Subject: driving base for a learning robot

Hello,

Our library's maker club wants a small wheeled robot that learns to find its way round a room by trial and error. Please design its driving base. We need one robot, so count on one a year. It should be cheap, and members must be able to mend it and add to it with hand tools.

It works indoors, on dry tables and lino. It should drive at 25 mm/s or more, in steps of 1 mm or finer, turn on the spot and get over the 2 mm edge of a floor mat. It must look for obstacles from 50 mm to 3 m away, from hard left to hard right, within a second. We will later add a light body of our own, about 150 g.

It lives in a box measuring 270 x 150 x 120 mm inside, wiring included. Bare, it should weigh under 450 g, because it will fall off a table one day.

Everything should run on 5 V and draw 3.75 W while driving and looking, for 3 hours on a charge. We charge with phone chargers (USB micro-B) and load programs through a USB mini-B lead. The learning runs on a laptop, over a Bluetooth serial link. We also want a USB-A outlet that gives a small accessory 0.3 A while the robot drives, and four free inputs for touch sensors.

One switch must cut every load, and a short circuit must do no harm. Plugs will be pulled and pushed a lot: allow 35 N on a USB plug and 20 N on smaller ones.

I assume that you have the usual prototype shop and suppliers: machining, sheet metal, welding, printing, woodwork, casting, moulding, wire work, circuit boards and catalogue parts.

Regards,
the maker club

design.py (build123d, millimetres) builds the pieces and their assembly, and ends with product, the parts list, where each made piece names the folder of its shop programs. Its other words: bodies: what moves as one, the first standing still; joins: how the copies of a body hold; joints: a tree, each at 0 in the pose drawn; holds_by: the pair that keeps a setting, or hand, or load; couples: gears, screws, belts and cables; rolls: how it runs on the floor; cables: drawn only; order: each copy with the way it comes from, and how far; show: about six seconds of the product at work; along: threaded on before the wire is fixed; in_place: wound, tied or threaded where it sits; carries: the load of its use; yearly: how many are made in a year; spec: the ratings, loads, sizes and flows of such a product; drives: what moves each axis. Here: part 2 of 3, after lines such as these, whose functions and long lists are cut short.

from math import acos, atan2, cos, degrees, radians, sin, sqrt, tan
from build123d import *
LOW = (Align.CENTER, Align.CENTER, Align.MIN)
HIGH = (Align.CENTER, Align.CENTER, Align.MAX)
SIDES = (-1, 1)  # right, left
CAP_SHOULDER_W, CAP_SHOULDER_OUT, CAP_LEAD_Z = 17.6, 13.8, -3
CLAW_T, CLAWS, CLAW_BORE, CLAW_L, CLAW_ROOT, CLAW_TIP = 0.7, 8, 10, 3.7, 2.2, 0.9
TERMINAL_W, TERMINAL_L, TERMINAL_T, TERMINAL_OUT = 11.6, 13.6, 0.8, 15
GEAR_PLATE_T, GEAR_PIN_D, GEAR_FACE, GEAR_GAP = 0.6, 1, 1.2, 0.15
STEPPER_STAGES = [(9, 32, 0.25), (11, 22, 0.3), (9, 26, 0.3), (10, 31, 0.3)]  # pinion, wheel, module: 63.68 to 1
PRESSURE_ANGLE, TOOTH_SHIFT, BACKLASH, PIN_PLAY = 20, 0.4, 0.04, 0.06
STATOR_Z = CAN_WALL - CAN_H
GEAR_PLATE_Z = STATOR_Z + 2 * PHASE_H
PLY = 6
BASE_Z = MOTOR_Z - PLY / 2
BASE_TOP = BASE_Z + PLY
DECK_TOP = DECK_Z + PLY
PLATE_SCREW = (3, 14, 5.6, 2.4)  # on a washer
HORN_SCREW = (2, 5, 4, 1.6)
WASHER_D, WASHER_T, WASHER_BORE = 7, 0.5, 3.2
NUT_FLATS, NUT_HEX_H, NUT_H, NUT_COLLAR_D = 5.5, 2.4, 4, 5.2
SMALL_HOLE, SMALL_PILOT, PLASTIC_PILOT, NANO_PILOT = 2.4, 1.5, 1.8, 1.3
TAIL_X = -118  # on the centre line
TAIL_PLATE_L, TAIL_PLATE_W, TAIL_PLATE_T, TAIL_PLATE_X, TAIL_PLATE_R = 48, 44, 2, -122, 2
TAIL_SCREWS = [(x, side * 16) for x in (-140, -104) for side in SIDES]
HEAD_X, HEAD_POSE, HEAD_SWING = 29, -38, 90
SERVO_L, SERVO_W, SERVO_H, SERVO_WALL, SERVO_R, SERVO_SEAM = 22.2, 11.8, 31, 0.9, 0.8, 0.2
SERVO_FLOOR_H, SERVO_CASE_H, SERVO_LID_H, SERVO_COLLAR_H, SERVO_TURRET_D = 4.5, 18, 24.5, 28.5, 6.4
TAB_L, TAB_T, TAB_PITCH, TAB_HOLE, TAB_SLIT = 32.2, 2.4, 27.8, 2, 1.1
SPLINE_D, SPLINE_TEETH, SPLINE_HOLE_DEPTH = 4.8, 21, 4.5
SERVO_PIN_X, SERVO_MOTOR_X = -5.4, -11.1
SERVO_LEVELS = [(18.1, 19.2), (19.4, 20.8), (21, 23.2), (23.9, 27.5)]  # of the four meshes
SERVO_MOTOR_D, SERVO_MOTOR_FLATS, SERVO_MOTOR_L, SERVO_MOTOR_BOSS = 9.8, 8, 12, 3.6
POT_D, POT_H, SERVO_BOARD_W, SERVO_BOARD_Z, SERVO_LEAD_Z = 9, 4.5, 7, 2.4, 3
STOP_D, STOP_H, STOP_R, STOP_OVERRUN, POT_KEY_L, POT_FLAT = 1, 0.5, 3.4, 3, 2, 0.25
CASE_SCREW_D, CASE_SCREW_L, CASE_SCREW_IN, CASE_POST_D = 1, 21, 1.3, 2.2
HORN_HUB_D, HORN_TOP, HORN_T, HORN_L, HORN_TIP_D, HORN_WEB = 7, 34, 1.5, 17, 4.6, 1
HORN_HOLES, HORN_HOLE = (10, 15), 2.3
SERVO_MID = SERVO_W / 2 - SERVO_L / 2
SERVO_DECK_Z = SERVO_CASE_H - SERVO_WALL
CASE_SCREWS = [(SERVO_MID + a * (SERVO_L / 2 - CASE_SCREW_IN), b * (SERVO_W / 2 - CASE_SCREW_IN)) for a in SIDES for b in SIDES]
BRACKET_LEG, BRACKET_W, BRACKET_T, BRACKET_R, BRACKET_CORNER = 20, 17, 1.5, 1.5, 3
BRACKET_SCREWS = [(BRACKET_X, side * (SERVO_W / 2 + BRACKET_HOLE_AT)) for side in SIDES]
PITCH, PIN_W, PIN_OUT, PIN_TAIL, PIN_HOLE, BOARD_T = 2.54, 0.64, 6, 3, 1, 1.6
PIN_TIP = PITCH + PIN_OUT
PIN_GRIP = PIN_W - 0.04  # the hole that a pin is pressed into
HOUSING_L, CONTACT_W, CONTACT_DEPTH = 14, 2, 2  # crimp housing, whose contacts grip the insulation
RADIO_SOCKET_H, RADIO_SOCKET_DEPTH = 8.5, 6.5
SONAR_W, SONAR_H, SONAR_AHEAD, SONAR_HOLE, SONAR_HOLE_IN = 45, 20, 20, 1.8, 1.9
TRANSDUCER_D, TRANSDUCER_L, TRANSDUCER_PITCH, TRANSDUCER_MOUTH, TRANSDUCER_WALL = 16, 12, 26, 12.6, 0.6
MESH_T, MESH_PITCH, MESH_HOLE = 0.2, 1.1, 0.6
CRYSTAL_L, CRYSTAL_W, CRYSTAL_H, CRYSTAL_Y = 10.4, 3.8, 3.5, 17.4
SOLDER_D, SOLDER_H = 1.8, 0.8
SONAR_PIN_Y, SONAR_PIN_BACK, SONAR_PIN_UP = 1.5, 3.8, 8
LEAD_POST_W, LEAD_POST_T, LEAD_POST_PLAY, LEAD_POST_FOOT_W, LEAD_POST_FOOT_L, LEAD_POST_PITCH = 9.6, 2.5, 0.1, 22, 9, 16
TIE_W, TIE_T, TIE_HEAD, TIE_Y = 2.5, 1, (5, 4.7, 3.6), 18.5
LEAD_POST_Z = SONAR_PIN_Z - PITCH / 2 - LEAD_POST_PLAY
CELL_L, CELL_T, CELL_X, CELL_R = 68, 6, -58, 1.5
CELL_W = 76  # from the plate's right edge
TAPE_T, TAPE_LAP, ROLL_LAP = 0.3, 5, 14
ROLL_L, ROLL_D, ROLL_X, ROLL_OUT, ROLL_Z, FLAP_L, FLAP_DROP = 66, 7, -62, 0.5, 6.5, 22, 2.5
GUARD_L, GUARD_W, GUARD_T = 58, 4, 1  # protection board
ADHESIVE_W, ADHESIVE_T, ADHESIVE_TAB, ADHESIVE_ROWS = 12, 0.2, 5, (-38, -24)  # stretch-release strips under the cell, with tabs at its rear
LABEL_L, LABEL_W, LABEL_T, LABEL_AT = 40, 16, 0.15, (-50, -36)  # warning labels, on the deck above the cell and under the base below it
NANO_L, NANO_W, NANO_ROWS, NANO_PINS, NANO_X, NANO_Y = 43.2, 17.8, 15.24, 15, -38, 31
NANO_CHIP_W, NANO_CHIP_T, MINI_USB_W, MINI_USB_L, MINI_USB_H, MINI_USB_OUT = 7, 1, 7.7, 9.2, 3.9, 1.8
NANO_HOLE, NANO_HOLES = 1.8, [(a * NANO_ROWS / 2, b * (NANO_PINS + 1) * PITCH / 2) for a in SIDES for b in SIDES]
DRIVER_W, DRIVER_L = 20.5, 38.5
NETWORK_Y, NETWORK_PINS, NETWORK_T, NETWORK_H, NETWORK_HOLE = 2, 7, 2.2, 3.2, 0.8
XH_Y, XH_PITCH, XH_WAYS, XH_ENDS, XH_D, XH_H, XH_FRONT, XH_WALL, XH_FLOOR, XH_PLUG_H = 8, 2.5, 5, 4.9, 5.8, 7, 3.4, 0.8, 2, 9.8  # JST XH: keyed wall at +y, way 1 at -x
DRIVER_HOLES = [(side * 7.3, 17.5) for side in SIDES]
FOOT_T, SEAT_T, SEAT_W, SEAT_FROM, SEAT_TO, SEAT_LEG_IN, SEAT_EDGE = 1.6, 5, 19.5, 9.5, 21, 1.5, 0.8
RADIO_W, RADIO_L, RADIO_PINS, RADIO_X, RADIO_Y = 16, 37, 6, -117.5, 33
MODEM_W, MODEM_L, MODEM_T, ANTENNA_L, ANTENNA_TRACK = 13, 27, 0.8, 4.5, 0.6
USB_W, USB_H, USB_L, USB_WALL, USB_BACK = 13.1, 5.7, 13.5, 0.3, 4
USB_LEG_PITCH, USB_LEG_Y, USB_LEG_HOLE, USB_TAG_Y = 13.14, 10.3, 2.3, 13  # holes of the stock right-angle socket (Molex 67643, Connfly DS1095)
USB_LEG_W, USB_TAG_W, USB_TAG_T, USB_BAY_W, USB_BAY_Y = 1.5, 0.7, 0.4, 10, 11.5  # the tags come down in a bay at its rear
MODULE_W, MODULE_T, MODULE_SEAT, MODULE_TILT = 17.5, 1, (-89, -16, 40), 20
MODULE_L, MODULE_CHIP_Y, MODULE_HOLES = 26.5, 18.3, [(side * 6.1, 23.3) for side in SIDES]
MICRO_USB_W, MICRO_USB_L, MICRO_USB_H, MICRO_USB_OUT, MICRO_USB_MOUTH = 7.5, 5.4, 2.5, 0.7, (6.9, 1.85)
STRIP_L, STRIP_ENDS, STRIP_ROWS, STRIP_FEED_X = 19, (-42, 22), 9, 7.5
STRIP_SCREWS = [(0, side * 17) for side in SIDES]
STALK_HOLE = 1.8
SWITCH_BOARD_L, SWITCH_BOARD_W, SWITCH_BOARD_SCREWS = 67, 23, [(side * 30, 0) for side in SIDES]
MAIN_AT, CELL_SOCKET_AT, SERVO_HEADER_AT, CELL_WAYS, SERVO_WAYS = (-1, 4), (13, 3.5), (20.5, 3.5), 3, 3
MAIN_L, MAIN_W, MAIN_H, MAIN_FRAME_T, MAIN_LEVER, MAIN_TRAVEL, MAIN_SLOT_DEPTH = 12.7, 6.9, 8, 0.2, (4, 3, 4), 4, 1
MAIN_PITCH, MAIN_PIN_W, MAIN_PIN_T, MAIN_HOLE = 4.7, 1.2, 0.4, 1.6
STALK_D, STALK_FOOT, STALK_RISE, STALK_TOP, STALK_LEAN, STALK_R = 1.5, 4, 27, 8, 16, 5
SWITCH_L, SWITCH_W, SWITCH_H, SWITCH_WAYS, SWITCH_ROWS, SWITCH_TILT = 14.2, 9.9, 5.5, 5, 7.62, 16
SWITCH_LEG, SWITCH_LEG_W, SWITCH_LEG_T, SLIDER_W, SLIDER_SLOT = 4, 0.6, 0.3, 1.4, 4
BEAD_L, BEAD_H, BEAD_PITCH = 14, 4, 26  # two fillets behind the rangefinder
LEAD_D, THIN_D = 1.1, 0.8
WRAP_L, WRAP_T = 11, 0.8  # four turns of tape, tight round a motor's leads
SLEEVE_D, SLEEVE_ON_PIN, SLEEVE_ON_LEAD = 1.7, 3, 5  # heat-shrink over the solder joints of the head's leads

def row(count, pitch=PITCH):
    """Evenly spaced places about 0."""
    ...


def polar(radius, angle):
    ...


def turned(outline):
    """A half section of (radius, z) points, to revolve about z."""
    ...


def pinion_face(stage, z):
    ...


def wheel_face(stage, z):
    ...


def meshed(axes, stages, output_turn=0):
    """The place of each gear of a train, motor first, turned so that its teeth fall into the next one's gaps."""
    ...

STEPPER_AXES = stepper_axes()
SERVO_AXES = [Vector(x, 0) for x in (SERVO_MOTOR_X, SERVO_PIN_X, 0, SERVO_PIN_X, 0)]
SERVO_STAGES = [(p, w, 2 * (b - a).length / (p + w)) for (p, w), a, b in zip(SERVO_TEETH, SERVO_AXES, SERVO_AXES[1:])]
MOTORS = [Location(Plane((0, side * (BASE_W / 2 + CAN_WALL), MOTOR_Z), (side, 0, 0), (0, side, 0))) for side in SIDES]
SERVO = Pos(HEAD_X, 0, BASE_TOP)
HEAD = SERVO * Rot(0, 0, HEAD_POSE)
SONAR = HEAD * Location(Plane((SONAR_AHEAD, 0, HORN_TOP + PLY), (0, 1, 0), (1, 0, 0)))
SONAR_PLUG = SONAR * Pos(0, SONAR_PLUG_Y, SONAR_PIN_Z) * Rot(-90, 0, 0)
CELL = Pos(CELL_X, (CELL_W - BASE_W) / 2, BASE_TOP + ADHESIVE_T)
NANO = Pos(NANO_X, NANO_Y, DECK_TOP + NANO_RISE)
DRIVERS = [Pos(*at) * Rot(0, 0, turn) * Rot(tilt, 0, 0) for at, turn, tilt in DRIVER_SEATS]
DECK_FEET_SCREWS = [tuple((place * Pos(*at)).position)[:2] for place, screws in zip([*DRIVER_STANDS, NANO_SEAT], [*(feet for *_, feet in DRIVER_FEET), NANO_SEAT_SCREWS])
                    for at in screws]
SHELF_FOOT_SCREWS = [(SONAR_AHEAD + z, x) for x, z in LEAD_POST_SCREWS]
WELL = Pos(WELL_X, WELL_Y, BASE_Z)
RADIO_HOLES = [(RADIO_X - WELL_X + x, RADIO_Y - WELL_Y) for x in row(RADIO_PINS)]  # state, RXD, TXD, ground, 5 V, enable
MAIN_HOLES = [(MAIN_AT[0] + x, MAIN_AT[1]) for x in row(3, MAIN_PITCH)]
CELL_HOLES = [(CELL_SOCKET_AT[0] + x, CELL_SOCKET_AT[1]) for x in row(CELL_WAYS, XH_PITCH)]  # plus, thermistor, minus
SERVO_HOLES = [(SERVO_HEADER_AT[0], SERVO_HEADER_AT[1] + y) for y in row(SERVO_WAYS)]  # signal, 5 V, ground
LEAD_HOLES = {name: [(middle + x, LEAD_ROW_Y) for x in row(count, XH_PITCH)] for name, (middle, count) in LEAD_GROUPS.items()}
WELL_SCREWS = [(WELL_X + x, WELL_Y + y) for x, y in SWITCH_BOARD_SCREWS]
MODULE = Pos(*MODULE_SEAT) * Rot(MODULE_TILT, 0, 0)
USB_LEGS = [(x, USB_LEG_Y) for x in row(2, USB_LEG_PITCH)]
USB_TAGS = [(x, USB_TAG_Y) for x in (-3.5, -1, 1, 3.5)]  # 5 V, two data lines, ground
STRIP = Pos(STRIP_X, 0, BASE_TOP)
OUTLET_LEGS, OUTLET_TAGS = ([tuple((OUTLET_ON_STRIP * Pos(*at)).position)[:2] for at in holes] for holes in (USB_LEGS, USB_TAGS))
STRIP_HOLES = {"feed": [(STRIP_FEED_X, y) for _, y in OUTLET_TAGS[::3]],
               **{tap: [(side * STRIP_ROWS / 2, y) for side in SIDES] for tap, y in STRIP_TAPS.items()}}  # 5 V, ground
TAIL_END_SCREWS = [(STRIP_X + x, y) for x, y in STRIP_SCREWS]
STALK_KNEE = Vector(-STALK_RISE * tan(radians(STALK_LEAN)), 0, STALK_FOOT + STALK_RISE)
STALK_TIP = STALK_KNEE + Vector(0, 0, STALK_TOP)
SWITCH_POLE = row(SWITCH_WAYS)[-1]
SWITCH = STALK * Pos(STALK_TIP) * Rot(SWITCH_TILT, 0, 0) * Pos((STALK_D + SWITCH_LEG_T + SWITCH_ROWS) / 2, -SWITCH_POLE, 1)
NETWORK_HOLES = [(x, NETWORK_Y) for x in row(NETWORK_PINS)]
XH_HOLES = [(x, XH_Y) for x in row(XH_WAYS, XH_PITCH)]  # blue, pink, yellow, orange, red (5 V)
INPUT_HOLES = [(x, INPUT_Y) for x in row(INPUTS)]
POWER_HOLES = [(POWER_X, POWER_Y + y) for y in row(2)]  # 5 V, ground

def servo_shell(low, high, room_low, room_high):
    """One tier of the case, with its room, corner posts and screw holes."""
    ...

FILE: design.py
def make_servo_lid():
    with BuildPart() as lid:
        add(servo_shell(SERVO_CASE_H, SERVO_LID_H, SERVO_CASE_H, SERVO_LID_H - SERVO_WALL))
        with BuildSketch(Plane.XY.offset(SERVO_CASE_H + SERVO_SEAM)):
            with Locations((SERVO_MID, 0)):
                RectangleRounded(TAB_L, SERVO_W, SERVO_R)
                Rectangle(SERVO_L - 1, SERVO_W, mode=Mode.SUBTRACT)
                with GridLocations(TAB_PITCH, 0, 2, 1):
                    Circle(TAB_HOLE / 2, mode=Mode.SUBTRACT)
                with GridLocations(TAB_L, 0, 2, 1):
                    Rectangle(TAB_L - TAB_PITCH, TAB_SLIT, mode=Mode.SUBTRACT)
        extrude(amount=TAB_T)
        for wall, top, mode in ((0, SERVO_COLLAR_H, Mode.ADD), (SERVO_WALL, SERVO_COLLAR_H - SERVO_WALL, Mode.SUBTRACT)):
            with BuildSketch(Plane.XY.offset(SERVO_LID_H - wall)):
                Circle(SERVO_W / 2 - SERVO_SEAM - 0.1 - wall)
                with Locations((SERVO_PIN_X, 0)):
                    Circle(SERVO_TURRET_D / 2 - wall)
            extrude(amount=top - SERVO_LID_H + wall, mode=mode)
        Hole((SPLINE_D + PIN_PLAY) / 2)
        with BuildSketch(Plane.XY.offset(SERVO_COLLAR_H - SERVO_WALL)):  # groove for the output gear's stop
            swing = HEAD_SWING + STOP_OVERRUN
            SlotArc(Edge.make_three_point_arc(*[polar(STOP_R, a) for a in (-swing, 0, swing)]), STOP_D + 0.2)
        extrude(amount=STOP_H, mode=Mode.SUBTRACT)
        with Locations((SERVO_PIN_X, 0, SERVO_CASE_H)):
            Cylinder(GEAR_PIN_D / 2, SERVO_COLLAR_H - SERVO_CASE_H - 0.4, align=LOW, mode=Mode.SUBTRACT)
    return lid.part


def make_servo_screws():
    with BuildPart() as screws:
        with Locations(*[(x, y, SERVO_WALL) for x, y in CASE_SCREWS]):
            Cylinder(CASE_SCREW_D / 2, CASE_SCREW_L, align=LOW)
            Cylinder(CASE_SCREW_D - 0.2, SERVO_WALL - 0.2, align=HIGH)
    return screws.part


def make_servo_motor():
    with BuildPart() as motor:
        with BuildSketch(Plane.XY.offset(SERVO_DECK_Z)):
            Circle(SERVO_MOTOR_D / 2)
            Rectangle(SERVO_MOTOR_FLATS, SERVO_MOTOR_D, mode=Mode.INTERSECT)
        extrude(amount=-SERVO_MOTOR_L)
        with Locations((0, 0, SERVO_DECK_Z)):
            Cylinder(SERVO_MOTOR_BOSS / 2, SERVO_WALL, align=LOW)
        with Locations((0, 0, SERVO_CASE_H)):
            Cylinder((GEAR_PIN_D + PIN_PLAY) / 2, SERVO_MOTOR_L, align=HIGH, mode=Mode.SUBTRACT)
    return motor.part


def make_servo_pinion():
    low, high = SERVO_LEVELS[0]
    with BuildPart() as pinion:
        extrude(pinion_face(SERVO_STAGES[0], low), amount=high - low)
        with Locations((0, 0, low)):
            Cylinder(GEAR_PIN_D / 2, SERVO_MOTOR_L, align=HIGH)
    return pinion.part


def make_servo_gear(k):
    """Double gear k: the wheel of stage k under the pinion of the next."""
    (low, middle), (_, high) = SERVO_LEVELS[k - 1 : k + 1]
    with BuildPart() as gear:
        extrude(wheel_face(SERVO_STAGES[k - 1], low), amount=middle - low)
        extrude(pinion_face(SERVO_STAGES[k], middle), amount=high - middle + 0.05)
        Hole((GEAR_PIN_D + PIN_PLAY) / 2)
    return gear.part


def potentiometer_key():
    """The flatted end of the potentiometer's shaft, at the output gear's underside."""
    with BuildSketch(Plane.XY.offset(SERVO_LEVELS[3][0])) as key:
        Circle(GEAR_PIN_D / 2)
        with Locations((POT_FLAT, 0)):
            Rectangle(GEAR_PIN_D, GEAR_PIN_D, mode=Mode.INTERSECT)
    return key.sketch


def make_servo_output():
    low, high = SERVO_LEVELS[3]
    with BuildPart() as output:
        extrude(wheel_face(SERVO_STAGES[3], low), amount=high - low)
        with Locations((0, 0, high)):
            Cylinder(SPLINE_D / 2, SERVO_H - high, align=LOW)
        with Locations((0, 0, SERVO_H)):
            with PolarLocations(SPLINE_D / 2, SPLINE_TEETH):
                Box(0.4, 0.3, SERVO_H - SERVO_COLLAR_H - 0.3, align=HIGH, mode=Mode.SUBTRACT)
            Hole(HORN_SCREW[0] / 2, SPLINE_HOLE_DEPTH)
        with Locations((STOP_R, 0, high)):
            Cylinder(STOP_D / 2, STOP_H, align=LOW)
        extrude(potentiometer_key(), amount=POT_KEY_L, mode=Mode.SUBTRACT)
    return output.part


def make_servo_pin():
    with BuildPart() as pin:
        with Locations((0, 0, SERVO_DECK_Z)):
            Cylinder(GEAR_PIN_D / 2, SERVO_COLLAR_H - SERVO_DECK_Z - 0.4, align=LOW)
    return pin.part


def make_potentiometer():
    with BuildPart() as pot:
        with Locations((0, 0, SERVO_DECK_Z)):
            Cylinder(POT_D / 2, POT_H, align=HIGH)
            Hole((GEAR_PIN_D + PIN_PLAY) / 2, POT_H - 1)
        with Locations(*[(POT_D / 4, y, SERVO_DECK_Z - POT_H) for y in row(3, 2)]):
            Cylinder(0.25, SERVO_DECK_Z - POT_H - SERVO_BOARD_Z, align=HIGH)  # track ends and wiper, down to the board
    return pot.part


def make_potentiometer_shaft():
    low = SERVO_DECK_Z - POT_H + 1.1
    with BuildPart() as shaft:
        with Locations((0, 0, low)):
            Cylinder(GEAR_PIN_D / 2, SERVO_LEVELS[3][0] - low, align=LOW)
        extrude(potentiometer_key(), amount=POT_KEY_L)
    return shaft.part


def make_servo_board():
    with BuildPart() as board:
        with Locations((SERVO_PIN_X / 2, 0, SERVO_BOARD_Z)):
            Box(2 * SERVO_BOARD_W, SERVO_BOARD_W, 0.6, align=HIGH)
        with Locations((SERVO_PIN_X / 2, 0, SERVO_WALL)):
            Box(5, 4, SERVO_BOARD_Z - SERVO_WALL, align=LOW)  # controller chip
        with Locations(*[(SERVO_MOTOR_X + 2.5, y, SERVO_BOARD_Z) for y in row(2, 4)]):
            Cylinder(0.25, SERVO_DECK_Z - SERVO_MOTOR_L - SERVO_BOARD_Z, align=LOW)  # to the motor's tags
    return board.part


def make_horn():
    with BuildPart() as horn:
        with BuildSketch(Plane.XY.offset(HORN_TOP)):
            Polygon((0, -HORN_HUB_D / 2 + 0.1), (HORN_L, -HORN_TIP_D / 2), (HORN_L, HORN_TIP_D / 2), (0, HORN_HUB_D / 2 - 0.1), align=None)
            with Locations((HORN_L, 0)):
                Circle(HORN_TIP_D / 2)
        extrude(amount=-HORN_T)
        with Locations((0, 0, HORN_TOP)):
            Cylinder(HORN_HUB_D / 2, HORN_TOP - SERVO_COLLAR_H - 0.3, align=HIGH)
            CounterBoreHole(HORN_HOLE / 2, HORN_SCREW[2] / 2 + 0.2, HORN_TOP - SERVO_H - HORN_WEB)
        with Locations((0, 0, SERVO_H)):
            Cylinder(SPLINE_D / 2, SERVO_H - SERVO_COLLAR_H, align=HIGH, mode=Mode.SUBTRACT)
            with PolarLocations(SPLINE_D / 2, SPLINE_TEETH):
                Box(0.36, 0.26, SERVO_H - SERVO_COLLAR_H - 0.3, align=HIGH)
        with Locations(*[(x, 0) for x in HORN_HOLES]):
            Hole(HORN_HOLE / 2)
    return horn.part


# Headers

def make_header_pins(count):
    """A row along x; z = 0 is the board's face."""
    with BuildPart() as pins:
        with Locations(*[(x, 0, -PIN_TAIL) for x in row(count)]):
            Box(PIN_W, PIN_W, PIN_TAIL + PIN_TIP, align=LOW)
    return pins.part


def make_header_bar(count):
    with BuildPart() as bar:
        with BuildSketch():
            Rectangle(count * PITCH, PITCH)
            with GridLocations(PITCH, PITCH, count + 1, 2):
                Rectangle(PIN_W, PIN_W, rotation=45, mode=Mode.SUBTRACT)
            with GridLocations(PITCH, 0, count, 1):
                Rectangle(PIN_GRIP, PIN_GRIP, mode=Mode.SUBTRACT)
        extrude(amount=PITCH)
    return bar.part


def make_crimp_plug(count):
    """Goes onto a row of pins along x; z = 0 is its mouth."""
    with BuildPart() as plug:
        Box(count * PITCH, PITCH, HOUSING_L, align=LOW)
        with GridLocations(PITCH, 0, count, 1):
            Box(PIN_GRIP, PIN_GRIP, HOUSING_L, align=LOW, mode=Mode.SUBTRACT)
        with Locations(*[(x, 0, HOUSING_L) for x in row(count)]):
            Box(CONTACT_W, CONTACT_W, HOUSING_L - PIN_OUT, align=HIGH, mode=Mode.SUBTRACT)  # each lead reaches down to its pin
    return plug.part


# Rangefinder

TRANSDUCERS = [(x, SONAR_H / 2) for x in row(2, TRANSDUCER_PITCH)]


def make_sonar_board():
    with BuildPart() as board:
        with BuildSketch():
            with Locations((0, SONAR_H / 2)):
                Rectangle(SONAR_W, SONAR_H)
                with GridLocations(SONAR_W - 2 * SONAR_HOLE_IN, SONAR_H - 2 * SONAR_HOLE_IN, 2, 2):
                    Circle(SONAR_HOLE / 2, mode=Mode.SUBTRACT)
            with Locations(*[(x, SONAR_PIN_Y) for x in row(4)]):
                Circle(PIN_HOLE / 2, mode=Mode.SUBTRACT)
        extrude(amount=-BOARD_T)
    return board.part


def make_transducer_can():
    with BuildPart() as can:
        Cylinder(TRANSDUCER_D / 2, TRANSDUCER_L, align=LOW)
        fillet(can.edges().group_by(Axis.Z)[-1], TRANSDUCER_WALL)
        Cylinder(TRANSDUCER_D / 2 + 0.3, 1, align=LOW)  # rolled foot
        with Locations((0, 0, 1)):
            Cylinder(TRANSDUCER_D / 2 - TRANSDUCER_WALL, TRANSDUCER_L - TRANSDUCER_WALL - 1, align=LOW, mode=Mode.SUBTRACT)
        with Locations((0, 0, TRANSDUCER_L)):
            Hole(TRANSDUCER_MOUTH / 2, TRANSDUCER_WALL)
    return can.part


def make_transducer_mesh():
    """The guard mesh, on the dark sleeve that lines the can."""
    radius, top = TRANSDUCER_D / 2 - TRANSDUCER_WALL, TRANSDUCER_L - TRANSDUCER_WALL
    grid = row(11, MESH_PITCH)
    with BuildPart() as mesh:
        revolve(turned([(0, 1), (radius, 1), (radius, top), (0, top), (0, top - MESH_T), (radius - 0.5, top - MESH_T), (radius - 0.5, 2), (0, 2)]), Axis.Z)
        with BuildSketch(Plane.XY.offset(top)):
            with Locations(*[(x, y) for x in grid for y in grid if x**2 + y**2 < (TRANSDUCER_MOUTH / 2 - 0.3) ** 2]):
                Rectangle(MESH_HOLE, MESH_HOLE)
        extrude(amount=-MESH_T, mode=Mode.SUBTRACT)
    return mesh.part


def make_piezo():
    # disc on its soft seat, rod and cone diaphragm
    with BuildPart() as piezo:
        revolve(turned([(0, 2), (2.5, 2), (2.5, 4), (4.5, 4), (4.5, 4.6), (0.5, 4.6), (0.5, 5.6), (3.5, 7.4), (3.5, 7.7), (0, 5.8)]), Axis.Z)
    return piezo.part


def make_crystal():
    with BuildPart() as crystal:
        with BuildSketch():
            SlotOverall(CRYSTAL_L, CRYSTAL_W)
        extrude(amount=CRYSTAL_H)
        fillet(crystal.edges().group_by(Axis.Z)[-1], 0.5)
        with BuildSketch():
            SlotOverall(CRYSTAL_L + 0.8, CRYSTAL_W + 0.8)
        extrude(amount=0.5)
    return crystal.part


def make_sonar_chips():
    # amplifier, timer and driver on the back
    with BuildPart() as chips:
        with Locations(*[(x, y, -BOARD_T) for x, y in TRANSDUCERS]):
            Box(3.9, 8.7, 1.5, align=HIGH)
        with Locations((0, SONAR_H - 5, -BOARD_T)):
            Box(8.7, 3.9, 1.5, align=HIGH)
    return chips.part


def make_sonar_pins():
    # bent up behind the board
    with BuildPart() as pins:
        with Locations(*[(x, SONAR_PIN_Y, -BOARD_T - SONAR_PIN_BACK) for x in row(4)]):
            Box(PIN_W, PIN_W, SONAR_PIN_BACK + PIN_TAIL - 0.5, align=LOW)
            Box(PIN_W, SONAR_PIN_UP, PIN_W, align=(Align.CENTER, Align.MIN, Align.MIN))
        with Locations(*[(x, SONAR_PIN_Y) for x in row(4)]):
            Cone(SOLDER_D / 2, PIN_HOLE / 2, SOLDER_H, align=LOW)  # solder on the board's front
    return pins.part


# Cell

def make_cell():
    with BuildPart() as cell:
        Box(CELL_L, CELL_W, CELL_T, align=LOW)
        fillet(cell.edges().filter_by(Axis.Y), CELL_R)
    return cell.part


def make_edge_tape():
    """Black tape over the cell's front or rear edge."""
    with BuildPart() as tape:
        with BuildSketch(Plane.XZ):
            RectangleRounded(CELL_L + 2 * TAPE_T, 2 * (CELL_T + TAPE_T), CELL_R + TAPE_T)
            RectangleRounded(CELL_L, 2 * CELL_T, CELL_R, mode=Mode.SUBTRACT)
            with Locations((CELL_L / 2 - TAPE_LAP + 1.5, 0)):
                Rectangle(TAPE_LAP, 2 * CELL_T, align=(Align.MIN, Align.MIN), mode=Mode.INTERSECT)
        extrude(amount=CELL_W / 2, both=True)
    return tape.part


def make_cell_adhesive():
    with BuildPart() as strip:
        with Locations((CELL_L / 2 - CELL_R, 0)):
            Box(CELL_L - CELL_R + ADHESIVE_TAB, ADHESIVE_W, ADHESIVE_T, align=(Align.MAX, Align.CENTER, Align.MIN))
    return strip.part


GUARD_AT = (ROLL_X - CELL_X, -CELL_W / 2 - ROLL_OUT, ROLL_Z + GUARD_T / 2)


def make_guard_board():
    with BuildPart() as board:
        with Locations(GUARD_AT):
            Box(GUARD_L, GUARD_W, GUARD_T)
        with Locations(*[(GUARD_AT[0] + x, -CELL_W / 2, CELL_T) for x in row(2, GUARD_L / 2)]):
            Box(GUARD_W, GUARD_W / 2 - ROLL_OUT, ROLL_Z - CELL_T, align=(Align.CENTER, Align.MIN, Align.MIN))  # the cell's two tabs
    return board.part


def make_tape_roll():
    """Tape rolled round the protection board, with a flap that hangs over the plate's edge."""
    rear = ROLL_X - CELL_X - ROLL_L / 2
    with BuildPart() as roll:
        with BuildSketch(Plane.YZ.offset(rear)):
            with Locations((GUARD_AT[1], ROLL_Z)):
                Circle(ROLL_D / 2)
        extrude(amount=ROLL_L)
        fillet(roll.edges().filter_by(GeomType.CIRCLE), 2)
        with BuildSketch(Plane.XZ.offset(CELL_W / 2)):
            Polygon((rear + 2, ROLL_Z), (rear - 1, 0), (rear + 2, -FLAP_DROP), (rear + FLAP_L, -FLAP_DROP), (rear + FLAP_L - 7, ROLL_Z), align=None)
        extrude(amount=2 * TAPE_T)
        with Locations((0, -CELL_W / 2, CELL_T)):
            Box(CELL_L - 2 * TAPE_LAP, ROLL_LAP, TAPE_T, align=(Align.CENTER, Align.MIN, Align.MIN))  # its end, stuck on the cell
        add(make_cell(), mode=Mode.SUBTRACT)
        add(make_edge_tape(), rotation=(0, 0, 180), mode=Mode.SUBTRACT)
        add(make_guard_board(), mode=Mode.SUBTRACT)
        with Locations((rear, *GUARD_AT[1:])):
            Box(ROLL_L - GUARD_L, GUARD_W, LEAD_D + 0.4, mode=Mode.SUBTRACT)  # way for the three leads
    return roll.part


# Controller

def make_nano_board():
    with BuildPart() as board:
        with BuildSketch():
            Rectangle(NANO_W, NANO_L)
            with GridLocations(NANO_ROWS, PITCH, 2, NANO_PINS):
                Circle(PIN_HOLE / 2, mode=Mode.SUBTRACT)
            with Locations(*NANO_HOLES):
                Circle(NANO_HOLE / 2, mode=Mode.SUBTRACT)
        extrude(amount=BOARD_T)
    return board.part


def make_nano_chips():
    # processor and reset button underneath, USB bridge and regulator between the pins
    with BuildPart() as chips:
        Box(NANO_CHIP_W, NANO_CHIP_W, NANO_CHIP_T, rotation=(0, 0, 45), align=HIGH)
        with Locations((0, -10)):
            Box(6, 3.5, 2.5, align=HIGH)
        with Locations((0, 8, BOARD_T)):
            Box(3.9, 9.9, 1.5, align=LOW)
        with Locations((0, -13, BOARD_T)):
            Box(6.5, 3.5, 1.6, align=LOW)
    return chips.part


def make_mini_usb():
    """USB mini-B socket."""
    with BuildPart() as socket:
        with BuildSketch(Plane.XZ.offset(-NANO_L / 2 - MINI_USB_OUT)):
            RectangleRounded(MINI_USB_W, MINI_USB_H, 0.8, align=(Align.CENTER, Align.MAX))
        extrude(amount=MINI_USB_L)
        with BuildSketch(Plane.XZ.offset(-NANO_L / 2 - MINI_USB_OUT)):
            with Locations((0, -MINI_USB_H / 2)):
                RectangleRounded(MINI_USB_W - 0.8, MINI_USB_H - 0.8, 0.4)
                Rectangle(4.6, 1, mode=Mode.SUBTRACT)
        extrude(amount=MINI_USB_L - 3, mode=Mode.SUBTRACT)
    return socket.part


# Driver

def make_driver_board():
    with BuildPart() as board:
        with BuildSketch():
            Rectangle(DRIVER_W, DRIVER_L, align=(Align.CENTER, Align.MIN))
            with Locations(*XH_HOLES, *INPUT_HOLES, *POWER_HOLES):
                Circle(PIN_HOLE / 2, mode=Mode.SUBTRACT)
            with Locations(*NETWORK_HOLES):
                Circle(NETWORK_HOLE / 2, mode=Mode.SUBTRACT)
            with Locations(*DRIVER_HOLES):
                Circle(SMALL_HOLE / 2, mode=Mode.SUBTRACT)
        extrude(amount=BOARD_T)
    return board.part


def make_resistor_network():
    with BuildPart() as network:
        Box(NETWORK_PINS * PITCH, NETWORK_T, NETWORK_H, align=LOW)
        fillet(network.edges().group_by(Axis.Z)[-1], 0.5)
        with GridLocations(PITCH, 0, NETWORK_PINS, 1):
            Cylinder(NETWORK_HOLE / 2 - 0.1, PIN_TAIL, align=HIGH)
    return network.part


XH_MID = XH_D / 2 - XH_FRONT


def make_xh_socket(ways):
    span = (ways - 1) * XH_PITCH
    with BuildPart() as socket:
        with Locations((0, XH_MID)):
            Box(span + XH_ENDS, XH_D, XH_H, align=LOW)
        with Locations((0, XH_MID, XH_FLOOR)):
            Box(span + XH_ENDS - 2 * XH_WALL, XH_D - 2 * XH_WALL, XH_H, align=LOW, mode=Mode.SUBTRACT)
        with Locations(*[(x, XH_D - XH_FRONT, XH_FLOOR + 1) for x in row(2, span)]):
            Box(1.4, 2 * XH_WALL, XH_H, align=LOW, mode=Mode.SUBTRACT)  # slots that key the plug
        with Locations(*[(x, -XH_FRONT, XH_FLOOR - 1) for x in row(ways, XH_PITCH)]):
            Box(0.5, 0.6, XH_H / 2, align=LOW, mode=Mode.SUBTRACT)
        with Locations(*[(x, 0, -PIN_TAIL) for x in row(ways, XH_PITCH)]):
            Box(PIN_W, PIN_W, PIN_TAIL + XH_H - 1, align=LOW)
    return socket.part


def make_xh_plug(ways):
    span = (ways - 1) * XH_PITCH
    with BuildPart() as plug:
        with Locations((0, XH_MID, XH_FLOOR)):
            Box(span + XH_ENDS - 2 * XH_WALL, XH_D - 2 * XH_WALL, XH_PLUG_H - XH_FLOOR, align=LOW)
        with Locations((0, XH_MID, XH_PLUG_H)):
            Box(span + XH_ENDS - 0.4, XH_D - 2 * XH_WALL, 0.9, align=HIGH)  # ledge to pull it by
        with Locations(*[(x, XH_D - XH_FRONT - XH_WALL, XH_FLOOR + 1.2) for x in row(2, span)]):
            Box(1.2, 2 * XH_WALL, XH_H - XH_FLOOR, align=LOW)
        with GridLocations(XH_PITCH, 0, ways, 1):
            Box(PIN_GRIP, PIN_GRIP, XH_H, align=LOW, mode=Mode.SUBTRACT)
        with Locations(*[(x, 0, XH_PLUG_H) for x in row(ways, XH_PITCH)]):
            Box(CONTACT_W, CONTACT_W, CONTACT_DEPTH, align=HIGH, mode=Mode.SUBTRACT)
    return plug.part


# Radio

def make_radio_board():
    with BuildPart() as board:
        Box(RADIO_W, RADIO_L, BOARD_T, align=(Align.CENTER, Align.MIN, Align.CENTER))
    return board.part


def make_radio_modem():
    with BuildPart() as modem:
        with Locations((0, RADIO_L, BOARD_T / 2)):
            Box(MODEM_W, MODEM_L, MODEM_T, align=(Align.CENTER, Align.MAX, Align.MIN))
    return modem.part


def make_radio_chips():
    with BuildPart() as chips:
        for y, w, h in ((RADIO_L - 13, 7, 7), (RADIO_L - 22, 8, 6)):
            with Locations((0, y, BOARD_T / 2 + MODEM_T)):
                Box(w, h, 1, align=LOW)
    return chips.part


def make_antenna():
    turns = row(7, 1.6)
    with BuildPart() as antenna:
        with BuildSketch(Plane((0, RADIO_L - 0.6 - ANTENNA_L / 2, BOARD_T / 2 + MODEM_T))):
            with Locations(*[(x, 0) for x in turns]):
                Rectangle(ANTENNA_TRACK, ANTENNA_L)
            with Locations(*[((a + b) / 2, (-1) ** k * (ANTENNA_L - ANTENNA_TRACK) / 2) for k, (a, b) in enumerate(zip(turns, turns[1:]))]):
                Rectangle(turns[1] - turns[0], ANTENNA_TRACK)
        extrude(amount=0.1)
    return antenna.part


def make_radio_pins():
    with BuildPart() as pins:
        with GridLocations(PITCH, 0, RADIO_PINS, 1):
            Box(PIN_W, PIN_TIP, PIN_W, align=(Align.CENTER, Align.MAX, Align.CENTER))
    return pins.part


def make_radio_socket():
    with BuildPart() as socket:
        Box(RADIO_PINS * PITCH, PITCH, RADIO_SOCKET_H, align=LOW)
        with Locations(*[(x, 0, RADIO_SOCKET_H) for x in row(RADIO_PINS)]):
            Box(PIN_GRIP, PIN_GRIP, RADIO_SOCKET_DEPTH, align=HIGH, mode=Mode.SUBTRACT)
        with GridLocations(PITCH, 0, RADIO_PINS, 1):
            Box(PIN_W, PIN_W, PIN_TAIL, align=HIGH)
    return socket.part


# Supply

def make_usb_shell():
    """USB-A socket; its mouth lies on y = 0 and it stands on z = 0."""
    with BuildPart() as shell:
        with BuildSketch(Plane.XZ):
            with Locations((0, USB_H / 2)):
                RectangleRounded(USB_W, USB_H, 2 * USB_WALL)
                RectangleRounded(USB_W - 2 * USB_WALL, USB_H - 2 * USB_WALL, USB_WALL, mode=Mode.SUBTRACT)
        extrude(amount=-USB_L)
        with Locations((0, 0, USB_H / 2)):
            with GridLocations(USB_W + USB_WALL, 0, 2, 1):
                Box(2 * USB_WALL, USB_WALL, USB_H - 2, align=(Align.CENTER, Align.MIN, Align.CENTER))  # flared lips
        with Locations((0, 0, USB_H - USB_WALL)):
            Box(USB_W - 2, USB_WALL, 3 * USB_WALL, align=(Align.CENTER, Align.MIN, Align.MIN))
        with Locations(*[(x + dx, USB_L / 2 - 1, USB_H) for x in row(2, 6) for dx in row(2, 1.8)]):
            Box(0.4, 6, 1, mode=Mode.SUBTRACT)  # slits beside the springs
        with Locations((0, USB_BAY_Y)):
            Box(USB_BAY_W, USB_BACK, USB_H / 2, align=(Align.CENTER, Align.MIN, Align.MIN), mode=Mode.SUBTRACT)
        with Locations(*[(x, USB_LEG_Y, -PIN_TAIL) for x in row(2, USB_W - USB_WALL)]):
            Box(USB_WALL, USB_LEG_W, PIN_TAIL + USB_H / 2, align=LOW)  # legs, soldered through the board
    return shell.part


def make_usb_insert():
    with BuildPart() as insert:
        with BuildSketch(Plane.XZ.offset(-USB_L - 0.5)):
            with Locations((0, USB_H / 2)):
                RectangleRounded(USB_W - 2 * USB_WALL, USB_H - 2 * USB_WALL, USB_WALL)
        extrude(amount=USB_BACK)
        with Locations((0, 0.6, USB_H - 0.9)):
            Box(11.1, USB_L - 1, 1.8, align=(Align.CENTER, Align.MIN, Align.MAX))  # tongue
        with Locations((0, USB_BAY_Y)):
            Box(USB_BAY_W, USB_BACK, USB_H / 2, align=(Align.CENTER, Align.MIN, Align.MIN), mode=Mode.SUBTRACT)
        with Locations(*[(x, y, -PIN_TAIL) for x, y in USB_TAGS]):
            Box(USB_TAG_W, USB_TAG_T, PIN_TAIL + USB_H / 2, align=LOW)
    return insert.part


def make_module_board():
    with BuildPart() as board:
        with BuildSketch():
            Rectangle(MODULE_W, MODULE_L, align=(Align.CENTER, Align.MIN))
            for holes, d in ((MODULE_HOLES, SMALL_HOLE), (USB_LEGS, USB_LEG_HOLE), (USB_TAGS, PIN_HOLE)):
                with Locations(*holes):
                    Circle(d / 2, mode=Mode.SUBTRACT)
        extrude(amount=MODULE_T)
    return board.part


def make_module_parts():
    # charge and boost chip and its choke
    with BuildPart() as parts:
        with Locations((-2.6, MODULE_CHIP_Y, MODULE_T)):
            Box(4.9, 3.9, 1.5, align=LOW)
        with Locations((3, MODULE_CHIP_Y, MODULE_T)):
            Cylinder(2.2, 3, align=LOW)
    return parts.part


def make_module_inlet():
    """USB micro-B socket."""
    mouth = Plane((0, MODULE_L + MICRO_USB_OUT, MODULE_T + MICRO_USB_H / 2), (1, 0, 0), (0, -1, 0))
    with BuildPart() as socket:
        with BuildSketch(mouth):
            RectangleRounded(MICRO_USB_W, MICRO_USB_H, 0.6)
        extrude(amount=MICRO_USB_L)
        with BuildSketch(mouth):
            RectangleRounded(*MICRO_USB_MOUTH, 0.3)
            Rectangle(5, 0.6, mode=Mode.SUBTRACT)  # tongue
        extrude(amount=MICRO_USB_L - 1.5, mode=Mode.SUBTRACT)
    return socket.part


def make_supply_strip():
    with BuildPart() as strip:
        with BuildSketch():
            with Locations((0, STRIP_ENDS[0])):
                Rectangle(STRIP_L, STRIP_ENDS[1] - STRIP_ENDS[0], align=(Align.CENTER, Align.MIN))
            for holes, d in ((sum(STRIP_HOLES.values(), OUTLET_TAGS), PIN_HOLE), (STRIP_HOLES["controller"][:1], STALK_HOLE),
                             (OUTLET_LEGS, USB_LEG_HOLE), (STRIP_SCREWS, SMALL_HOLE)):
                with Locations(*holes):
                    Circle(d / 2, mode=Mode.SUBTRACT)
        extrude(amount=BOARD_T)
    return strip.part


def make_switch_board():
    with BuildPart() as board:
        with BuildSketch():
            Rectangle(SWITCH_BOARD_L, SWITCH_BOARD_W)
            for holes, d in ((sum(LEAD_HOLES.values(), RADIO_HOLES + CELL_HOLES + SERVO_HOLES), PIN_HOLE), (MAIN_HOLES, MAIN_HOLE), (SWITCH_BOARD_SCREWS, SMALL_HOLE)):
                with Locations(*holes):
                    Circle(d / 2, mode=Mode.SUBTRACT)
        extrude(amount=BOARD_T)
    return board.part


def make_main_switch_body():
    with BuildPart() as body:
        Box(MAIN_L - 2 * MAIN_FRAME_T, MAIN_W - 2 * MAIN_FRAME_T, MAIN_H, align=LOW)
        with Locations((0, 0, MAIN_H)):
            Box(MAIN_L, MAIN_W, MAIN_H - 4 * MAIN_FRAME_T, align=HIGH)  # steel frame
            Box(MAIN_LEVER[0] + MAIN_TRAVEL + 0.2, MAIN_LEVER[1] + 0.2, MAIN_SLOT_DEPTH, align=HIGH, mode=Mode.SUBTRACT)
        with GridLocations(MAIN_PITCH, 0, 3, 1):
            Box(MAIN_PIN_W, MAIN_PIN_T, PIN_TAIL, align=HIGH)
    return body.part


def make_main_switch_lever():
    """Switched on."""
    with BuildPart() as lever:
        with Locations((MAIN_TRAVEL / 2, 0, MAIN_H + MAIN_LEVER[2])):
            Box(*MAIN_LEVER[:2], MAIN_LEVER[2] + MAIN_SLOT_DEPTH - 0.05, align=HIGH)
    return lever.part


def make_switch_stalk():
    with BuildPart() as stalk:
        with BuildLine():
            FilletPolyline((0, 0, 0), (0, 0, STALK_FOOT), STALK_KNEE, STALK_TIP, radius=STALK_R)
        with BuildSketch():
            Circle(STALK_D / 2)
        sweep()
    return stalk.part


def make_switch_body():
    with BuildPart() as body:
        Box(SWITCH_W, SWITCH_L, SWITCH_H, align=LOW)
        with Locations(*[(0, y, SWITCH_H) for y in row(SWITCH_WAYS)]):
            Box(SLIDER_SLOT, SLIDER_W, 1.5, align=HIGH, mode=Mode.SUBTRACT)
    return body.part


def make_switch_sliders():
    with BuildPart() as sliders:
        with Locations(*[((SLIDER_SLOT - SLIDER_W) / 2, y, SWITCH_H - 1.5) for y in row(SWITCH_WAYS)]):
            Box(SLIDER_W, SLIDER_W, 2.3, align=LOW)
    return sliders.part


def make_switch_legs():
    with BuildPart() as legs:
        with GridLocations(SWITCH_ROWS, PITCH, 2, SWITCH_WAYS):
            Box(SWITCH_LEG_T, SWITCH_LEG_W, SWITCH_LEG, align=HIGH)
    return legs.part


# Glue, tape and screws

def make_warning_label():
    with BuildPart() as label:
        Box(LABEL_L, LABEL_W, LABEL_T, align=LOW)
    return label.part


def make_glue_bead():
    """The fillet between a board's back (z = 0) and what it stands on (y = 0)."""
    with BuildPart() as bead:
        with BuildSketch(Plane.YZ):
            Circle(BEAD_H)
            Rectangle(BEAD_H, BEAD_H, align=(Align.MIN, Align.MAX), mode=Mode.INTERSECT)
        extrude(amount=BEAD_L / 2, both=True)
    return bead.part


def make_lead_wrap():
    with BuildPart() as wrap:
        with BuildSketch():
            SlotOverall(XH_WAYS * LEAD_D + 2 * WRAP_T, LEAD_D + 2 * WRAP_T)
            SlotOverall(XH_WAYS * LEAD_D, LEAD_D, mode=Mode.SUBTRACT)
        extrude(amount=WRAP_L / 2, both=True)
    return wrap.part


def make_lead_sleeve():
    """z = 0 is the tip of the pin."""
    with BuildPart() as sleeve:
        with Locations((0, 0, -SLEEVE_ON_PIN)):
            Cylinder(SLEEVE_D / 2, SLEEVE_ON_PIN + SLEEVE_ON_LEAD, align=LOW)
        Box(PIN_GRIP, PIN_GRIP, SLEEVE_ON_PIN, align=HIGH, mode=Mode.SUBTRACT)
        Cylinder(LEAD_D / 2, SLEEVE_ON_LEAD, align=LOW, mode=Mode.SUBTRACT)
    return sleeve.part

def make_cable_tie():
    """In the rangefinder's frame, drawn tight round the post and the four leads."""
    with BuildPart() as tie:
        with BuildSketch(Plane.XZ.offset(-TIE_Y)):
            with Locations((0, LEAD_POST_Z + (LEAD_D - LEAD_POST_T) / 2)):
                RectangleRounded(LEAD_POST_W + 2 * TIE_T, LEAD_POST_T + LEAD_D + 2 * TIE_T, TIE_T)
                Rectangle(LEAD_POST_W, LEAD_POST_T + LEAD_D, mode=Mode.SUBTRACT)
        extrude(amount=TIE_W / 2, both=True)
        with Locations((0, TIE_Y, LEAD_POST_Z - LEAD_POST_T)):
            Box(*TIE_HEAD, align=HIGH)
    return tie.part


def cross_recess(head_d, top):
    with BuildPart() as recess:
        with Locations((0, 0, top)):
            Cone(head_d / 10, head_d / 3.4, head_d / 4, align=HIGH)
        with BuildSketch(Plane.XY.offset(top)):
            Rectangle(head_d, head_d / 8)
            Rectangle(head_d / 8, head_d)
        extrude(amount=-head_d, mode=Mode.INTERSECT)
    return recess.part


def make_wood_screw(d, length, head_d, head_h):
    with BuildPart() as screw:
        revolve(turned([(0, 0), (head_d / 2, 0), (d / 2, -head_h), (d / 2, 1.2 * d - length), (0.1, -length), (0, -length)]), Axis.Z)
        add(cross_recess(head_d, 0), mode=Mode.SUBTRACT)
    return screw.part


def make_pan_screw(d, length, head_d, head_h, pointed=True):
    point, tip = (0.8 * d, 0.1 * d) if pointed else (0.12 * d, 0.38 * d)
    with BuildPart() as screw:
        Cylinder(head_d / 2, head_h, align=LOW)
        fillet(screw.edges().group_by(Axis.Z)[-1], head_h / 2)
        revolve(turned([(0, 0), (d / 2, 0), (d / 2, point - length), (tip, -length), (0, -length)]), Axis.Z)
        add(cross_recess(head_d, head_h), mode=Mode.SUBTRACT)
    return screw.part


def make_washer():
    with BuildPart() as washer:
        Cylinder(WASHER_D / 2, WASHER_T, align=LOW)
        Hole(WASHER_BORE / 2)
    return washer.part


def make_lock_nut():
    with BuildPart() as nut:
        with BuildSketch():
            RegularPolygon(NUT_FLATS / 2, 6, major_radius=False)
        extrude(amount=NUT_HEX_H)
        Cylinder(NUT_COLLAR_D / 2, NUT_H, align=LOW)
        fillet(nut.edges().group_by(Axis.Z)[-1], 0.4)
        Hole(PLATE_SCREW[0] / 2)
    return nut.part


# Wiring

UP = (0, 0, 1)


def terminal(place, x, y, z, out=UP, body="chassis"):
    """Where a lead ends, and the way in which it leaves."""
    at = (place * Pos(x, y, z)).position
    return body, at, ((place * Pos(x, y, z) * Pos(*out)).position - at).normalized()


def rounded(vector):
    return [round(c, 2) for c in vector]


def leads(colours, starts, way, ends, d=LEAD_D, straight=0):
    """A ribbon of leads, side by side along one way.

    A point of the way may bring the directions across and along the ribbon with it. The first one moves with the body that the leads leave.
    Over the last `straight` millimetres each lead runs in line with its terminal.
    """
    spots = [Vector(*p[:3]) for p in way]
    line = [starts[len(starts) // 2][1], *spots, ends[len(ends) // 2][1]]
    across, stations = starts[-1][1] - starts[0][1], []
    for given, before, here, after in zip(way, line, spots, line[2:]):
        along = Vector(*given[4]).normalized() if len(given) > 4 else ((here - before).normalized() + (after - here).normalized()).normalized()
        across = Vector(*given[3]) if len(given) > 3 and given[3] else across
        across = across - along * across.dot(along)
        across = across.normalized() if across.length else across
        stations.append(("chassis" if stations else starts[0][0], here, along, across))
    return [{"d": d, "finish": f"{colour} plastic", "through": [
        [start[0], rounded(start[1]), rounded(start[2])],
        *[[body, rounded(here + across * offset), rounded(along)] for body, here, along, across in stations],
        *[[end[0], rounded(end[1] + end[2] * out), rounded(-end[2])] for out in ((straight, 0) if straight else (0,))]]}
        for colour, start, end, offset in zip(colours, starts, ends, row(len(colours), d))]


NANO_REAR = ["D1", "D0", "RST", "GND", *[f"D{k}" for k in range(2, 13)]]
NANO_FRONT = ["VIN", "GND2", "RST2", "5V", *[f"A{k}" for k in range(7, -1, -1)], "REF", "3V3", "D13"]
NANO_TIP = {name: terminal(NANO, side * NANO_ROWS / 2, y, BOARD_T + PIN_TIP)
            for side, names in zip(SIDES, (NANO_REAR, NANO_FRONT)) for name, y in zip(names, row(NANO_PINS))}
NANO_5V = [terminal(NANO, (NANO_ROWS + side * PIN_W) / 2, row(NANO_PINS)[NANO_FRONT.index("5V")], BOARD_T + PITCH + 1.5, (side, 0, 1)) for side in SIDES]  # under its sleeve
STRIP_PAD = {tap: [terminal(STRIP, x, y, BOARD_T) for x, y in pair] for tap, pair in STRIP_HOLES.items()}
WELL_PAD = {name: [terminal(WELL, x, y, 0) for x, y in holes] for name, holes in LEAD_HOLES.items()}
MOTOR_TAGS = [[terminal(motor, side * x, -TERMINAL_OUT, CAP_LEAD_Z, (0, -1, 0)) for x in row(XH_WAYS, LEAD_D)] for motor, side in zip(MOTORS, SIDES)]
PLUG_WAYS = [[terminal(driver, x, y, BOARD_T + XH_PLUG_H - CONTACT_DEPTH) for x, y in XH_HOLES] for driver in DRIVERS]
DRIVER_INPUTS = [[terminal(driver, x, y, BOARD_T + PIN_TIP) for x, y in INPUT_HOLES[-4:]] for driver in DRIVERS]
DRIVER_POWER = [[terminal(driver, x, y, BOARD_T + PIN_TIP) for x, y in POWER_HOLES] for driver in DRIVERS]
SERVO_TAGS = [terminal(SERVO, SERVO_PIN_X / 2 + SERVO_BOARD_W, y, SERVO_LEAD_Z, (1, 0, 0)) for y in row(SERVO_WAYS, LEAD_D)]  # signal, 5 V, ground
SERVO_PLUG_WAYS = [terminal(WELL, x, y, PIN_TIP) for x, y in SERVO_HOLES]
SONAR_PLUG_WAYS = [terminal(SONAR_PLUG, x, 0, SONAR_PIN_UP - PITCH / 2, body="head") for x in row(4)]  # 5 V, trigger, echo, ground
SONAR_ENDS = ["5V", "D13", "D12", "GND2"]
GUARD_TAGS = [terminal(CELL, GUARD_AT[0] - GUARD_L / 2, GUARD_AT[1] + y, GUARD_AT[2], (-1, 0, 0)) for y in row(CELL_WAYS, LEAD_D)]  # plus, thermistor, minus
CELL_PLUG_WAYS = [terminal(WELL, x, y, XH_PLUG_H - CONTACT_DEPTH) for x, y in CELL_HOLES]
MODULE_PADS = [terminal(MODULE, 1 - MODULE_W / 2, MODULE_CHIP_Y - 2 - y, 0, (-1, 0, -1)) for y in row(4, 2)[::-1]]  # underneath: 5 V, cell, thermistor, ground
SWITCH_TAG = terminal(SWITCH, SWITCH_ROWS / 2, SWITCH_POLE, -SWITCH_LEG, (1, 0, -1))

RED, BROWN, GREEN, YELLOW, BLACK, GREY = "#c0392b", "#3c1c18", "#3f8a3c", "#c9c13a", "#222222", "#8a8a86"
MOTOR_COLOURS = ["#3a2f78", "#d9829a", "#e2a83c", "#dd6a2c", "#b8283c"]  # blue, pink, yellow, orange, red
SIGNAL_COLOURS = [GREEN, YELLOW, "#35305e", "white"]

# The ways of the leads, which nothing clips
WRAPS = [Plane((-90, -18, 62), (0.9, -0.4, 0), (-0.45, -0.6, 0.65)), Plane((-110, 6, 56), (0, 1, 0), (-0.92, 0.05, 0.38))]
WRAP_WAYS = [[(*(wrap.origin + wrap.z_dir * z), tuple(wrap.x_dir), tuple(wrap.z_dir)) for z in row(2, WRAP_L + 2)] for wrap in WRAPS]
FLAT = (0, 1, 0)  # across a ribbon that lies flat under the deck
MOTOR_WAYS = [
    [(0, -46.5, 47.5), (0, -41, 50), (0, -34, 47.5), (-3, -25, 43), (-14, -13, 40), (-28, -8, 39, FLAT, (-1, 0.2, 0)), (-50, -7, 39, FLAT), (-71, -8, 39, FLAT, (-1, 0, 0)),
     (-76.5, -8.5, 45, FLAT, (-0.2, 0, 1)), (-80.5, -10.5, 52.5), *WRAP_WAYS[0], (-95, -30, 76), (-79, -37, 85), (-53, -38, 89), (-32, -34, 89), (-19, -28, 81), (-17.5, -24.5, 69, (0.8, 0.6, 0))],
    [(0, 46.5, 47.5), (0, 41, 50), (-4, 33, 48.5), (-12, 22, 42), (-20, 11, 39.5), (-32, 4, 39, None, (-1, -0.2, 0)), (-50, 1, 39), (-71.5, 0, 38.8, None, (-1, 0, 0)),
     (-76.5, 0, 45, None, (-0.2, 0, 1)), (-83, 1, 52.5), (-94, 4, 53), *WRAP_WAYS[1], (-127, 7, 66), (-131, 6, 76), (-121, 3, 84), (-103, -2, 84), (-88, -7, 77), (-79.5, -4.5, 67.5, (0.84, -0.54, 0))]]
SERVO_WAY = [(39, 0, 33), (49, -1, 37), (56, -7, 47, (0, 0.5, 0.5)), (48, -17, 56, UP), (29, -19, 54), (4, -20, 48), (-16, -20, 40, (0, 0.5, 0.5)),
             (-30, -19, 37.4, FLAT, (-1, 0.2, 0)), (-44, -11, 37.4), (-58, 7, 37.4), (-72, 19, 37.4, None, (-1, 0.6, 0)), (-78, 24, 40), (-81, 29, 47), (-83, 35.5, 52)]
SONAR_WAYS = [[(*(SONAR * Pos(x, TIE_Y + TIE_W / 2, LEAD_POST_Z + LEAD_D / 2)).position, None, UP), (35, y - 5, 96, None, (-0.8, 0.6, 0)), (11, y + 7, 86 - y / 2, None, (-0.7, 0.2, -0.7))]
              for x, y in zip(row(4), row(4, LEAD_D))]

# Supply: the cell (3.75 V, 4.5 Ah, with its protection board) gives 1.1 A, and 1.9 A with the servo stalled. Its 26 AWG leads and its thermistor's
# end in a keyed plug on the switch board, and go on to the power module, which charges it through its micro-B inlet and makes 5 V.
# The one rail is 5 V, 1 A steady and 1.5 A for moments. It passes a 1.2 A self-resetting fuse and the 3 A main switch, which is the stop: it cuts every load on this rail, but not what a program lead feeds.
#   servo, 0.7 A at stall: its own plug on the switch board, with the signal from D3, pulled down by 10k
#   supply strip: two leads from the switch board; the USB-A outlet on it gives what the drives leave over
#     each stepper, 0.2 A: five leads from its ULN2003 driver; D4 to D7 (right) and D8 to D11 (left) switch blue, pink, yellow and orange
#     controller, 0.02 A: through the stalk and the red switch (0.075 A in all) to its 5 V pin; the switch also restarts it
#       rangefinder, 0.015 A: from the controller's pins, with echo on D12 and trigger on D13
#       radio, 0.04 A: from the controller's 5 V pin, so both go off together; TXD to D0, and D1 through 1k and 2k (3.3 V) to RXD
# To load a program the red switch is opened and the radio is pulled from its socket. There is no brake or wheel encoder, and the module's own USB-A socket is taken off, as the main switch wouldn't cut it.
CABLES = [
    *leads(MOTOR_COLOURS, MOTOR_TAGS[0], MOTOR_WAYS[0], PLUG_WAYS[0]),
    *leads(MOTOR_COLOURS, MOTOR_TAGS[1], MOTOR_WAYS[1], PLUG_WAYS[1]),
    *leads(["#e0822e", RED, BROWN], SERVO_TAGS, SERVO_WAY, SERVO_PLUG_WAYS, straight=HOUSING_L - PIN_OUT),
    # rangefinder
    *[lead for colour, start, first, way, pin in zip((GREEN, BLACK, YELLOW, "white"), SONAR_PLUG_WAYS, SONAR_WAYS, (
        [(-5, 13, 72), (-6, 16, 63), (-3, 18, 55), (-8, 19, 50), (-17, 20, 53), (-21, 21, 64), (-25.5, 21, 70.5, None, (-1, 0, 0))],
        [(-9, 19, 70.5), (-19, 31, 69), (-27.5, 44, 71, None, (-0.5, 0.85, 0))],
        [(-9, 18, 72), (-25, 26, 73), (-34, 35, 72), (-42, 44.5, 71, None, (-0.65, 0.75, 0))],
        [(-6, 12, 68), (-14, 12, 61), (-20, 14, 64), (-25.5, 15.5, 70.5, None, (-1, 0, 0))]), SONAR_ENDS)
      for lead in leads([colour], [start], [*first, *way], [NANO_TIP[pin]], straight=SLEEVE_ON_LEAD)],
    # drivers
    *leads(SIGNAL_COLOURS, DRIVER_INPUTS[0], [(-35, 2, 80), (-31, 6, 91), (-30, 14, 95), (-35, 23, 88), (-42, 30, 75, (0, 1, 0))],
           [NANO_TIP[f"D{k}"] for k in (4, 5, 6, 7)]),
    *leads(SIGNAL_COLOURS, DRIVER_INPUTS[1], [(-63, 12, 90), (-57, 19, 94), (-51, 30, 91), (-47, 39, 79, (0, 1, 0))],
           [NANO_TIP[f"D{k}"] for k in (8, 9, 10, 11)]),
    *leads(["white", "#23244a"], DRIVER_POWER[0],
           [(-41, -13, 78), (-50, -12, 87), (-70, -10, 94), (-99, -8, 99), (-126, -4, 94), (-138, 0, 79), (-135, 7, 60), (-152, 7, 44)], STRIP_PAD["right driver"]),
    *leads([RED], DRIVER_POWER[1][:1], [(-80, 14, 79), (-90, 15, 76), (-100, 18, 63), (-120, 20, 50), (-146, 12, 45), (-159, 0, 39)], STRIP_PAD["left driver"][:1], THIN_D),
    *leads([GREY], DRIVER_POWER[1][1:], [(-79, 12, 81), (-90, 10, 75), (-106, 12, 63), (-122, 11, 69), (-131, 3, 64), (-143, -1, 52), (-151, -4, 41)], STRIP_PAD["left driver"][1:], THIN_D),
    # controller
    *leads(["#d0764e"], [SWITCH_TAG], [(-146, -13.5, 59), (-117, -13, 56), (-100, -11, 58), (-82, -7, 67), (-60, 2, 70), (-43, 16, 67), (-35, 20.5, 62)], NANO_5V[:1], THIN_D),
    *leads(["#7a4a3c"], STRIP_PAD["controller"][1:],
           [(-150, -8, 42), (-140, 6, 52), (-128, 13, 62), (-124, 15, 78), (-112, 18, 91), (-96, 22, 96), (-71, 26, 100), (-55, 27, 96), (-47, 23, 82)],
           [NANO_TIP["GND"]], THIN_D),
    # radio and servo, from the switch board: 5 V, D0, D1 and D3
    *leads([RED], WELL_PAD["controller"][:1], [(-106, 32, 50), (-102, 34, 72), (-88, 38, 79), (-62, 38, 74), (-36, 28, 68), (-26.5, 23, 63)], NANO_5V[1:], THIN_D),
    *leads([GREY, RED], WELL_PAD["controller"][1:3], [(-103.5, 32, 50), (-100, 34, 70), (-87, 38, 76), (-68, 38, 70), (-54, 30, 68), (-48, 20, 70)],
           [NANO_TIP[pin] for pin in ("D0", "D1")], THIN_D),
    *leads(["#e0822e"], WELL_PAD["controller"][3:], [(-100, 32, 50), (-97.5, 34, 68), (-87, 38, 73.5), (-68, 39, 67.5), (-52, 32, 66)], [NANO_TIP["D3"]], THIN_D),
    # cell, power module and 5 V
    *leads([RED, "white", BLACK], GUARD_TAGS, [(-96, -50, 37), (-101, -43, 36.5), (-100, -28, 36.5), (-100, -16, 37), (-100.3, 0, 37.5), (-100, 16, 37.5), (-97, 28, 40), (-93, 36, 41.5)], CELL_PLUG_WAYS),
    *leads([RED, RED, "white", BLACK], MODULE_PADS, [(-101, 4, 42.5), (-101, 15, 41), (-96, 27, 36), (-92.5, 31.5, 30)], WELL_PAD["module"]),
    *leads(["#35407a", "white"], STRIP_PAD["feed"],
           [(-145, -33, 37), (-136, -31, 33.5), (-126, -28, 32), (-110, -26, 32), (-100.5, -21, 34), (-99.2, -10, 34), (-99.2, 10, 34), (-97, 25, 33), (-90, 28.5, 33), (-85, 31.5, 30)], WELL_PAD["strip"][::-1]),
]

if __name__ == "__main__":
    stepper_train, servo_train = meshed(STEPPER_AXES, STEPPER_STAGES), meshed(SERVO_AXES, SERVO_STAGES, HEAD_POSE)
    ring_places = [Pos(0, 0, STATOR_Z), Pos(0, 0, GEAR_PLATE_Z) * Rot(180, 0, -90 / CLAWS)]
    coil_places = [Pos(0, 0, STATOR_Z + CLAW_T), Pos(0, 0, GEAR_PLATE_Z - CLAW_T) * Rot(0, 180, 0)]
    over_plate = [Pos(x, y, BASE_TOP + TAIL_PLATE_T) for x, y in TAIL_SCREWS] + [Pos(x, y, BASE_TOP + BRACKET_T) for x, y in BRACKET_SCREWS]
    under_plate = [Pos(x, y, BASE_Z) * Rot(180, 0, 0) for x, y in TAIL_SCREWS + BRACKET_SCREWS]
    tail_place = Pos(TAIL_X, 0, BASE_TOP)
    nano_rows = [NANO * Pos(x, 0, BOARD_T) * Rot(0, 0, 90) for x in row(2, NANO_ROWS)]
    from_below = Rot(180, 0, 0)
    label_places = [Pos(*LABEL_AT, DECK_TOP), Pos(*LABEL_AT, BASE_Z) * from_below]
    on_feet = [Pos(x, y, DECK_TOP + FOOT_T) for x, y in DECK_FEET_SCREWS] + [HEAD * Pos(x, y, HORN_TOP + PLY + FOOT_T) for x, y in SHELF_FOOT_SCREWS]
    on_boards = [*[driver * Pos(x, y, BOARD_T) for driver in DRIVERS for x, y in DRIVER_HOLES], *[MODULE * Pos(x, y, MODULE_T) for x, y in MODULE_HOLES],
                 *[Pos(x, y, BASE_TOP + BOARD_T) for x, y in TAIL_END_SCREWS], *[Pos(x, y, BASE_Z - BOARD_T) * from_below for x, y in WELL_SCREWS]]
